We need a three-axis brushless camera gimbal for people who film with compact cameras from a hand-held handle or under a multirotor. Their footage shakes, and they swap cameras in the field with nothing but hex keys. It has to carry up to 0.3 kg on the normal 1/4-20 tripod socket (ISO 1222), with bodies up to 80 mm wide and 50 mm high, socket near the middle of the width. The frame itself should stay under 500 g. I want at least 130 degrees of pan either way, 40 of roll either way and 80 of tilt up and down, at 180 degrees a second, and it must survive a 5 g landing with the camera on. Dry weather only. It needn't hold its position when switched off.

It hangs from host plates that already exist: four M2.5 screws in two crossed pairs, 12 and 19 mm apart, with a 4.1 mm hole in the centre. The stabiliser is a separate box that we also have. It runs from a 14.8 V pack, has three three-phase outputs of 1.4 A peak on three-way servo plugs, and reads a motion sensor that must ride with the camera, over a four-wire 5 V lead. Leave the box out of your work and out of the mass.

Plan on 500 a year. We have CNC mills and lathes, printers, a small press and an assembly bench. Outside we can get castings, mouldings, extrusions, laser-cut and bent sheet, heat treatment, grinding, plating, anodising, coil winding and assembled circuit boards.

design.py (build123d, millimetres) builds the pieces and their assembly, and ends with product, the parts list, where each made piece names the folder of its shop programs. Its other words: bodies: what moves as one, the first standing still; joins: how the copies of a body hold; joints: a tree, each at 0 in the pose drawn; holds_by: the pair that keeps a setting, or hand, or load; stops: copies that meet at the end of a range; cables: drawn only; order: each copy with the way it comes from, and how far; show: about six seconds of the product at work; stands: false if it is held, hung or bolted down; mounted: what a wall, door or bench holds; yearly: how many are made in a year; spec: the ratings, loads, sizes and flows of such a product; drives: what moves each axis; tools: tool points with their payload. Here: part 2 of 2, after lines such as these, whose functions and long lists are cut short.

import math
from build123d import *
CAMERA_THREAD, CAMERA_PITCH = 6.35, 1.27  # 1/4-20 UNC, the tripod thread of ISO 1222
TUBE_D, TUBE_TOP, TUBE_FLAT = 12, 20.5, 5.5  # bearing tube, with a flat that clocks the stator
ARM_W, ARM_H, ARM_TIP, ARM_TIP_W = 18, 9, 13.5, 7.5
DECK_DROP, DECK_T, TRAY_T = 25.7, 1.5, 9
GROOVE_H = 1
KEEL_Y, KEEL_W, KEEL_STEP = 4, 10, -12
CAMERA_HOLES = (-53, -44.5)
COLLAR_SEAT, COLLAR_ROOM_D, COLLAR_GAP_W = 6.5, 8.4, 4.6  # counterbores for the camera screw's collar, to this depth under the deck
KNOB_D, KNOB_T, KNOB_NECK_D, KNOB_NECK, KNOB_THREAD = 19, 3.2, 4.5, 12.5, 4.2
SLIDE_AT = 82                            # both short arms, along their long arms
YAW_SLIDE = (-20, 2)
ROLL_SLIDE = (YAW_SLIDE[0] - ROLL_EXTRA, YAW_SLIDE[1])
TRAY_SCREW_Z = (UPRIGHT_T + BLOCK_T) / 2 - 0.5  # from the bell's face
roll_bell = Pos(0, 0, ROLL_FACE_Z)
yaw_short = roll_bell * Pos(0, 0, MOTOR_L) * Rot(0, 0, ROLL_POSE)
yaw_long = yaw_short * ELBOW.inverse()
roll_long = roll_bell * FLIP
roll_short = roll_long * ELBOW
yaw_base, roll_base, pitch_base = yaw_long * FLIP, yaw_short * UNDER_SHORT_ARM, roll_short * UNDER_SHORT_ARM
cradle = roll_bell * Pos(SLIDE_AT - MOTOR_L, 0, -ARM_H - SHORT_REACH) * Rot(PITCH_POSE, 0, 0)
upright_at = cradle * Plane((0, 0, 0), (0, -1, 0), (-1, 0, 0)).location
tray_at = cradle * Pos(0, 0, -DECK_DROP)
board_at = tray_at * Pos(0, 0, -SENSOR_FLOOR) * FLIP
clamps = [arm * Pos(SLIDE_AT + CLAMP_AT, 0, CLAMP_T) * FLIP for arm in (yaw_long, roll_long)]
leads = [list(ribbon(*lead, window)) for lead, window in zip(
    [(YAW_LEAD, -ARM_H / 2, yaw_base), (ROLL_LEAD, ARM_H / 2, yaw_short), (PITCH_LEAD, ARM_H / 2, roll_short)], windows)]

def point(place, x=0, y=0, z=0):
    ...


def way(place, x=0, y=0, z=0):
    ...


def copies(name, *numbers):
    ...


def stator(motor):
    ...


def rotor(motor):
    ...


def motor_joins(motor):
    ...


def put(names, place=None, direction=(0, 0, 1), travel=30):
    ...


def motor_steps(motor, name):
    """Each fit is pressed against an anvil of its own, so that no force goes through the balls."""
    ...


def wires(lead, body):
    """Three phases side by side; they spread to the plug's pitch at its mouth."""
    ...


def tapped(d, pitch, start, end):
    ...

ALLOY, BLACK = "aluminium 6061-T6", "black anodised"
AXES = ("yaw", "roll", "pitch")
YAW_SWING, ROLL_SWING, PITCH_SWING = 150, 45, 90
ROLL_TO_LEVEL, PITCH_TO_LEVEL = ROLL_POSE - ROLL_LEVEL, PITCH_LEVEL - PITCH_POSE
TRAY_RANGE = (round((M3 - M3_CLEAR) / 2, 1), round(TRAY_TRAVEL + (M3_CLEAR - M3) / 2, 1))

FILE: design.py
YAW_SCREWS, ROLL_BELL_SCREWS, ROLL_BASE_SCREWS, PITCH_BASE_SCREWS, PITCH_BELL_SCREWS = (
    copies("Motor screw", *numbers) for numbers in ((1, 2), (3, 4, 5, 6), (7, 8), (9, 10), (11, 12, 13, 14)))
BALANCED = {"roll balance": -25, "yaw balance": -13}  # for a camera of 0.3 kg with its weight over the screw

product = {
    "name": "YUN II three-axis brushless camera gimbal",
    "yearly": 500,
    "pieces": {
        "Motor base": {"folder": "motor_base", "material": ALLOY, "finish": BLACK},
        "Bell": {"folder": "bell", "material": ALLOY, "finish": BLACK},
        "Flux ring": {"folder": "flux_ring", "material": "mild steel S235", "finish": "chrome", "inside": "blackened steel"},
        "Shaft": {"folder": "shaft", "material": "stainless steel 420", "finish": "stainless steel"},
        "Long arm": {"folder": "long_arm", "material": ALLOY, "finish": BLACK},
        "Roll long arm": {"folder": "roll_long_arm", "material": ALLOY, "finish": BLACK},
        "Short arm": {"folder": "short_arm", "material": ALLOY, "finish": BLACK},
        "Clamp plate": {"folder": "clamp_plate", "material": "aluminium 5052-H32", "finish": BLACK},
        "Upright": {"folder": "upright", "material": ALLOY, "finish": BLACK},
        "Tray": {"folder": "tray", "material": ALLOY, "finish": BLACK,
                 "threads": [tapped(CAMERA_THREAD, CAMERA_PITCH, (x, KEEL_Y, 0), (x, KEEL_Y, -COLLAR_SEAT)) for x in CAMERA_HOLES]},
        "Camera screw": {"folder": "camera_screw", "material": "brass C360", "finish": "chrome",
                         "threads": [{**tapped(CAMERA_THREAD, CAMERA_PITCH, (0, 0, KNOB_T + KNOB_NECK), (0, 0, KNOB_T + KNOB_NECK + KNOB_THREAD)), "male": True}]},
        "Sensor board": {"folder": "sensor_board", "material": "FR4", "finish": "green plastic"},
        "Stator core": {"bought": "stator core 3410, 12 slots, interlocked 0.5 mm sheets, epoxy coated 0.2 mm through the slots",
                        "material": "electrical steel M400-50A", "finish": "#3f8a55 paint", "grams": 36.5},
        "Winding": {"bought": "enamelled copper wire 0.17 mm, motor winding of 12 coils x 120 turns in star, 22 ohm", "material": "copper", "finish": "copper", "grams": 10},
        "Magnet": {"bought": "NdFeB N42 arc magnet 20 deg, 2.7 x 10, nickel plated", "material": "neodymium", "finish": "nickel", "grams": 1.3},
        "Bearing inner ring": {"bought": "BEARING 684"},
        "Bearing outer ring": {"bought": "BEARING 684"},
        "Thrust washer": {"bought": "brass shim washer 4 x 5.6 x 0.5", "material": "brass", "finish": "brass", "grams": 0.05},
        "E-clip": {"bought": "DIN6799 3.2"},
        "Slide screw": {"bought": "ISO7380 M4x16", "finish": "blackened steel"},
        "Motor screw": {"bought": "ISO10642 M2.5x8", "finish": "blackened steel"},
        "Tray screw": {"bought": "ISO7380 M3x8", "finish": "blackened steel"},
        "Board screw": {"bought": "ISO4762 M2x4", "finish": "blackened steel"},
        "Sleeve": {"bought": "heat-shrink sleeve 4.8 mm", "material": "rubber", "finish": "black rubber", "grams": 0.02},
        "Potting": {"bought": "two-part epoxy potting resin", "material": "epoxy", "finish": "black plastic", "grams": 0.15},
        "Plug": {"bought": "servo plug, 3-way, 2.54 mm, 3 A", "material": "PA6", "finish": "black plastic", "grams": 0.5},
    },
    "bodies": {
        "host": rotor(0),
        "yaw arm": [*stator(0), "Long arm-1", *YAW_SCREWS],
        "roll mount": [*stator(1), "Short arm-1", "Clamp plate-1", *copies("Slide screw", 1, 2), *ROLL_BASE_SCREWS],
        "roll arm": [*rotor(1), "Roll long arm-1", *ROLL_BELL_SCREWS],
        "pitch mount": [*stator(2), "Short arm-2", "Clamp plate-2", *copies("Slide screw", 3, 4), *PITCH_BASE_SCREWS],
        "upright": [*rotor(2), "Upright-1", *PITCH_BELL_SCREWS, *copies("Tray screw", 1, 2)],
        "tray": ["Tray-1", "Sensor board-1", *copies("Board screw", 1, 2)],
        "camera screw": ["Camera screw-1"],
    },
    # Motor and board screws are set with removable thread locker, which isn't listed
    "joins": [join for motor in range(3) for join in motor_joins(motor)],
    # The three axes have no stops: their ranges are the stabiliser's, and spare the leads.
    "joints": [
        {"name": "yaw", "type": "hinge", "on": "host", "moves": "yaw arm", "at": point(yaw_base, z=TUBE_TOP / 2), "axis": way(yaw_base, z=1),
         "range": [-YAW_SWING, YAW_SWING]},
        {"name": "yaw balance", "type": "slide", "on": "yaw arm", "moves": "roll mount", "at": point(yaw_long, SLIDE_AT, z=ARM_H), "axis": way(yaw_long, 1),
         "range": list(YAW_SLIDE), "holds_by": ["Clamp plate-1", "Long arm-1"]},
        {"name": "roll", "type": "hinge", "on": "roll mount", "moves": "roll arm", "at": point(roll_base, z=TUBE_TOP / 2), "axis": way(roll_bell, z=1),
         "range": [ROLL_TO_LEVEL - ROLL_SWING, ROLL_TO_LEVEL + ROLL_SWING]},
        {"name": "roll balance", "type": "slide", "on": "roll arm", "moves": "pitch mount", "at": point(roll_long, SLIDE_AT, z=ARM_H), "axis": way(roll_long, 1),
         "range": list(ROLL_SLIDE), "holds_by": ["Clamp plate-2", "Roll long arm-1"]},
        {"name": "pitch", "type": "hinge", "on": "pitch mount", "moves": "upright", "at": point(pitch_base, z=TUBE_TOP / 2), "axis": way(cradle, 1),
         "range": [PITCH_TO_LEVEL - PITCH_SWING, PITCH_TO_LEVEL + PITCH_SWING]},
        {"name": "pitch balance", "type": "slide", "on": "upright", "moves": "tray", "at": point(tray_at, -TRAY_SCREW_Z, z=-GROOVE_H), "axis": way(tray_at, y=1),
         "range": list(TRAY_RANGE), "holds_by": ["Tray screw-1", "Tray-1"]},
        # it turns freely between its collar and its thread, and comes out only if unscrewed through the tray's thread
        {"name": "camera screw", "type": "hinge", "on": "tray", "moves": "camera screw", "at": point(tray_at, CAMERA_HOLES[0], KEEL_Y, -COLLAR_SEAT),
         "axis": way(tray_at, z=1)},
    ],
    "stops": [
        *({"joint": "yaw balance", "at": end, "between": ["Clamp plate-1", "Long arm-1"]} for end in YAW_SLIDE),
        *({"joint": "roll balance", "at": end, "between": ["Clamp plate-2", "Roll long arm-1"]} for end in ROLL_SLIDE),
        *({"joint": "pitch balance", "at": end, "between": [f"Tray screw-{n + 1}", "Tray-1"]} for n, end in enumerate(TRAY_RANGE)),
    ],
    # Direct drive, 0.22 N m per ampere and 11 ohm a phase: 0.43 A and 3 W for good, 0.7 A warm at the supply's limit.
    # In use the yaw axis is upright and bears no weight. The roll slide balances 0.3 kg over the screw at -25, and 0.25 kg at its stop;
    # a lighter camera needs its weight outboard of the screw, 7 mm at 0.2 kg.
    "drives": [{"joint": axis, "by": [f"Winding-{n + 1}", f"Flux ring-{n + 1}"], "rated": 0.095, "peak": 0.15, "speed": 180, "brake": False} for n, axis in enumerate(AXES)],
    "tools": [{"on": "Tray-1", "at": point(tray_at, CAMERA_HOLES[0], 0, DECK_DROP), "payload_kg": 0.3}],
    # Rails, both from the stabiliser, a unit of its own that holds the battery, its protection and fuse, and the switch that cuts the drives:
    #   14.8 V from a four-cell pack, 4.2 A at most: one three-phase bridge for each motor, 1.4 A peak
    #     yaw motor: its own three-wire lead (26 AWG, 2.2 A) and servo plug (3 A); it needs 60 mm of slack for the yaw axis
    #     roll motor: the same lead and the stabiliser's 150 mm servo extension, 370 mm for a way of 215 with the yaw loop
    #     pitch motor: the same lead and the stabiliser's 300 mm servo extension, 520 mm for a way of 410 with both loops
    #   5 V, 10 mA, with the I2C bus: the stabiliser's ready-made sensor lead, 650 mm for a way of 520 with all three loops. It latches
    #     into J1 (JST GH) from below, passes behind the tray screws' slot, and is clipped to the heel
    # There are no brakes, encoders or fans.
    # The owner unwinds the leads and ties them to the arms' windows, with a loop at each axis; here each lies on its own link, as shipped
    "cables": [wire for lead, body in zip(leads, ("yaw arm", "roll mount", "pitch mount")) for wire in wires(lead, body)],
    "order": [
        *(step for motor, name in enumerate(AXES) for step in motor_steps(motor, name)),
        {"group": "tray", "steps": [
            put("Tray-1"), put("Sensor board-1", board_at, travel=12), put(copies("Board screw", 1, 2), board_at, travel=12),
            put("Camera screw-1", tray_at, (0, 0, -1), 20)]},
        {"group": "pitch unit", "steps": [
            put("@pitch motor"), put("Short arm-2", roll_short), put(PITCH_BASE_SCREWS, roll_short, travel=15),
            put("Upright-1", upright_at), put(PITCH_BELL_SCREWS, upright_at, travel=15),
            put("@tray", tray_at, (0, 0, -1)), put(copies("Tray screw", 1, 2), tray_at, (0, 0, -1), 20)]},
        {"group": "roll unit", "steps": [
            put("@roll motor"), put("Short arm-1", yaw_short), put(ROLL_BASE_SCREWS, yaw_short, travel=15),
            put("Roll long arm-1", roll_long), put(ROLL_BELL_SCREWS, roll_long, travel=20)]},
        put("@yaw motor"), put("Long arm-1", yaw_long), put(YAW_SCREWS, yaw_long, travel=20),
        put("@roll unit", yaw_long, (1, 0, 0), 40), put("Clamp plate-1", clamps[0], travel=10), put(copies("Slide screw", 1, 2), clamps[0], travel=20),
        put("@pitch unit", roll_long, (1, 0, 0), 40), put("Clamp plate-2", clamps[1], travel=10), put(copies("Slide screw", 3, 4), clamps[1], travel=20),
        *(put(f"Plug-{n + 1}", lead[-1], (1, 0, 0), 5) for n, lead in enumerate(leads)),
    ],
    "show": [
        {"move": {**BALANCED, "roll": ROLL_TO_LEVEL, "pitch": PITCH_TO_LEVEL}, "seconds": 1.2},
        {"move": {"yaw": 45, "pitch": PITCH_TO_LEVEL + 35}, "seconds": 1.2},
        {"move": {"yaw": -45, "roll": ROLL_TO_LEVEL - 30, "pitch": PITCH_TO_LEVEL - 45}, "seconds": 1.8},
        {"move": {"yaw": 0, "roll": ROLL_TO_LEVEL + 35, "pitch": PITCH_TO_LEVEL}, "seconds": 1.2},
        {"move": {"roll": 0, "pitch": 0, **dict.fromkeys(BALANCED, 0)}, "seconds": 1},
    ],
    "stands": False,
    "mounted": ["Bell-1"],
    "spec": {"grams": 450, "volts": 14.8, "mates": [["Camera screw-1", "1/4-20"]],
             "loads": [{"on": "Tray-1", "newtons": 15, "way": way(tray_at, z=-1), "at": point(tray_at, CAMERA_HOLES[0])}]},  # the camera in a landing of 5 g
}
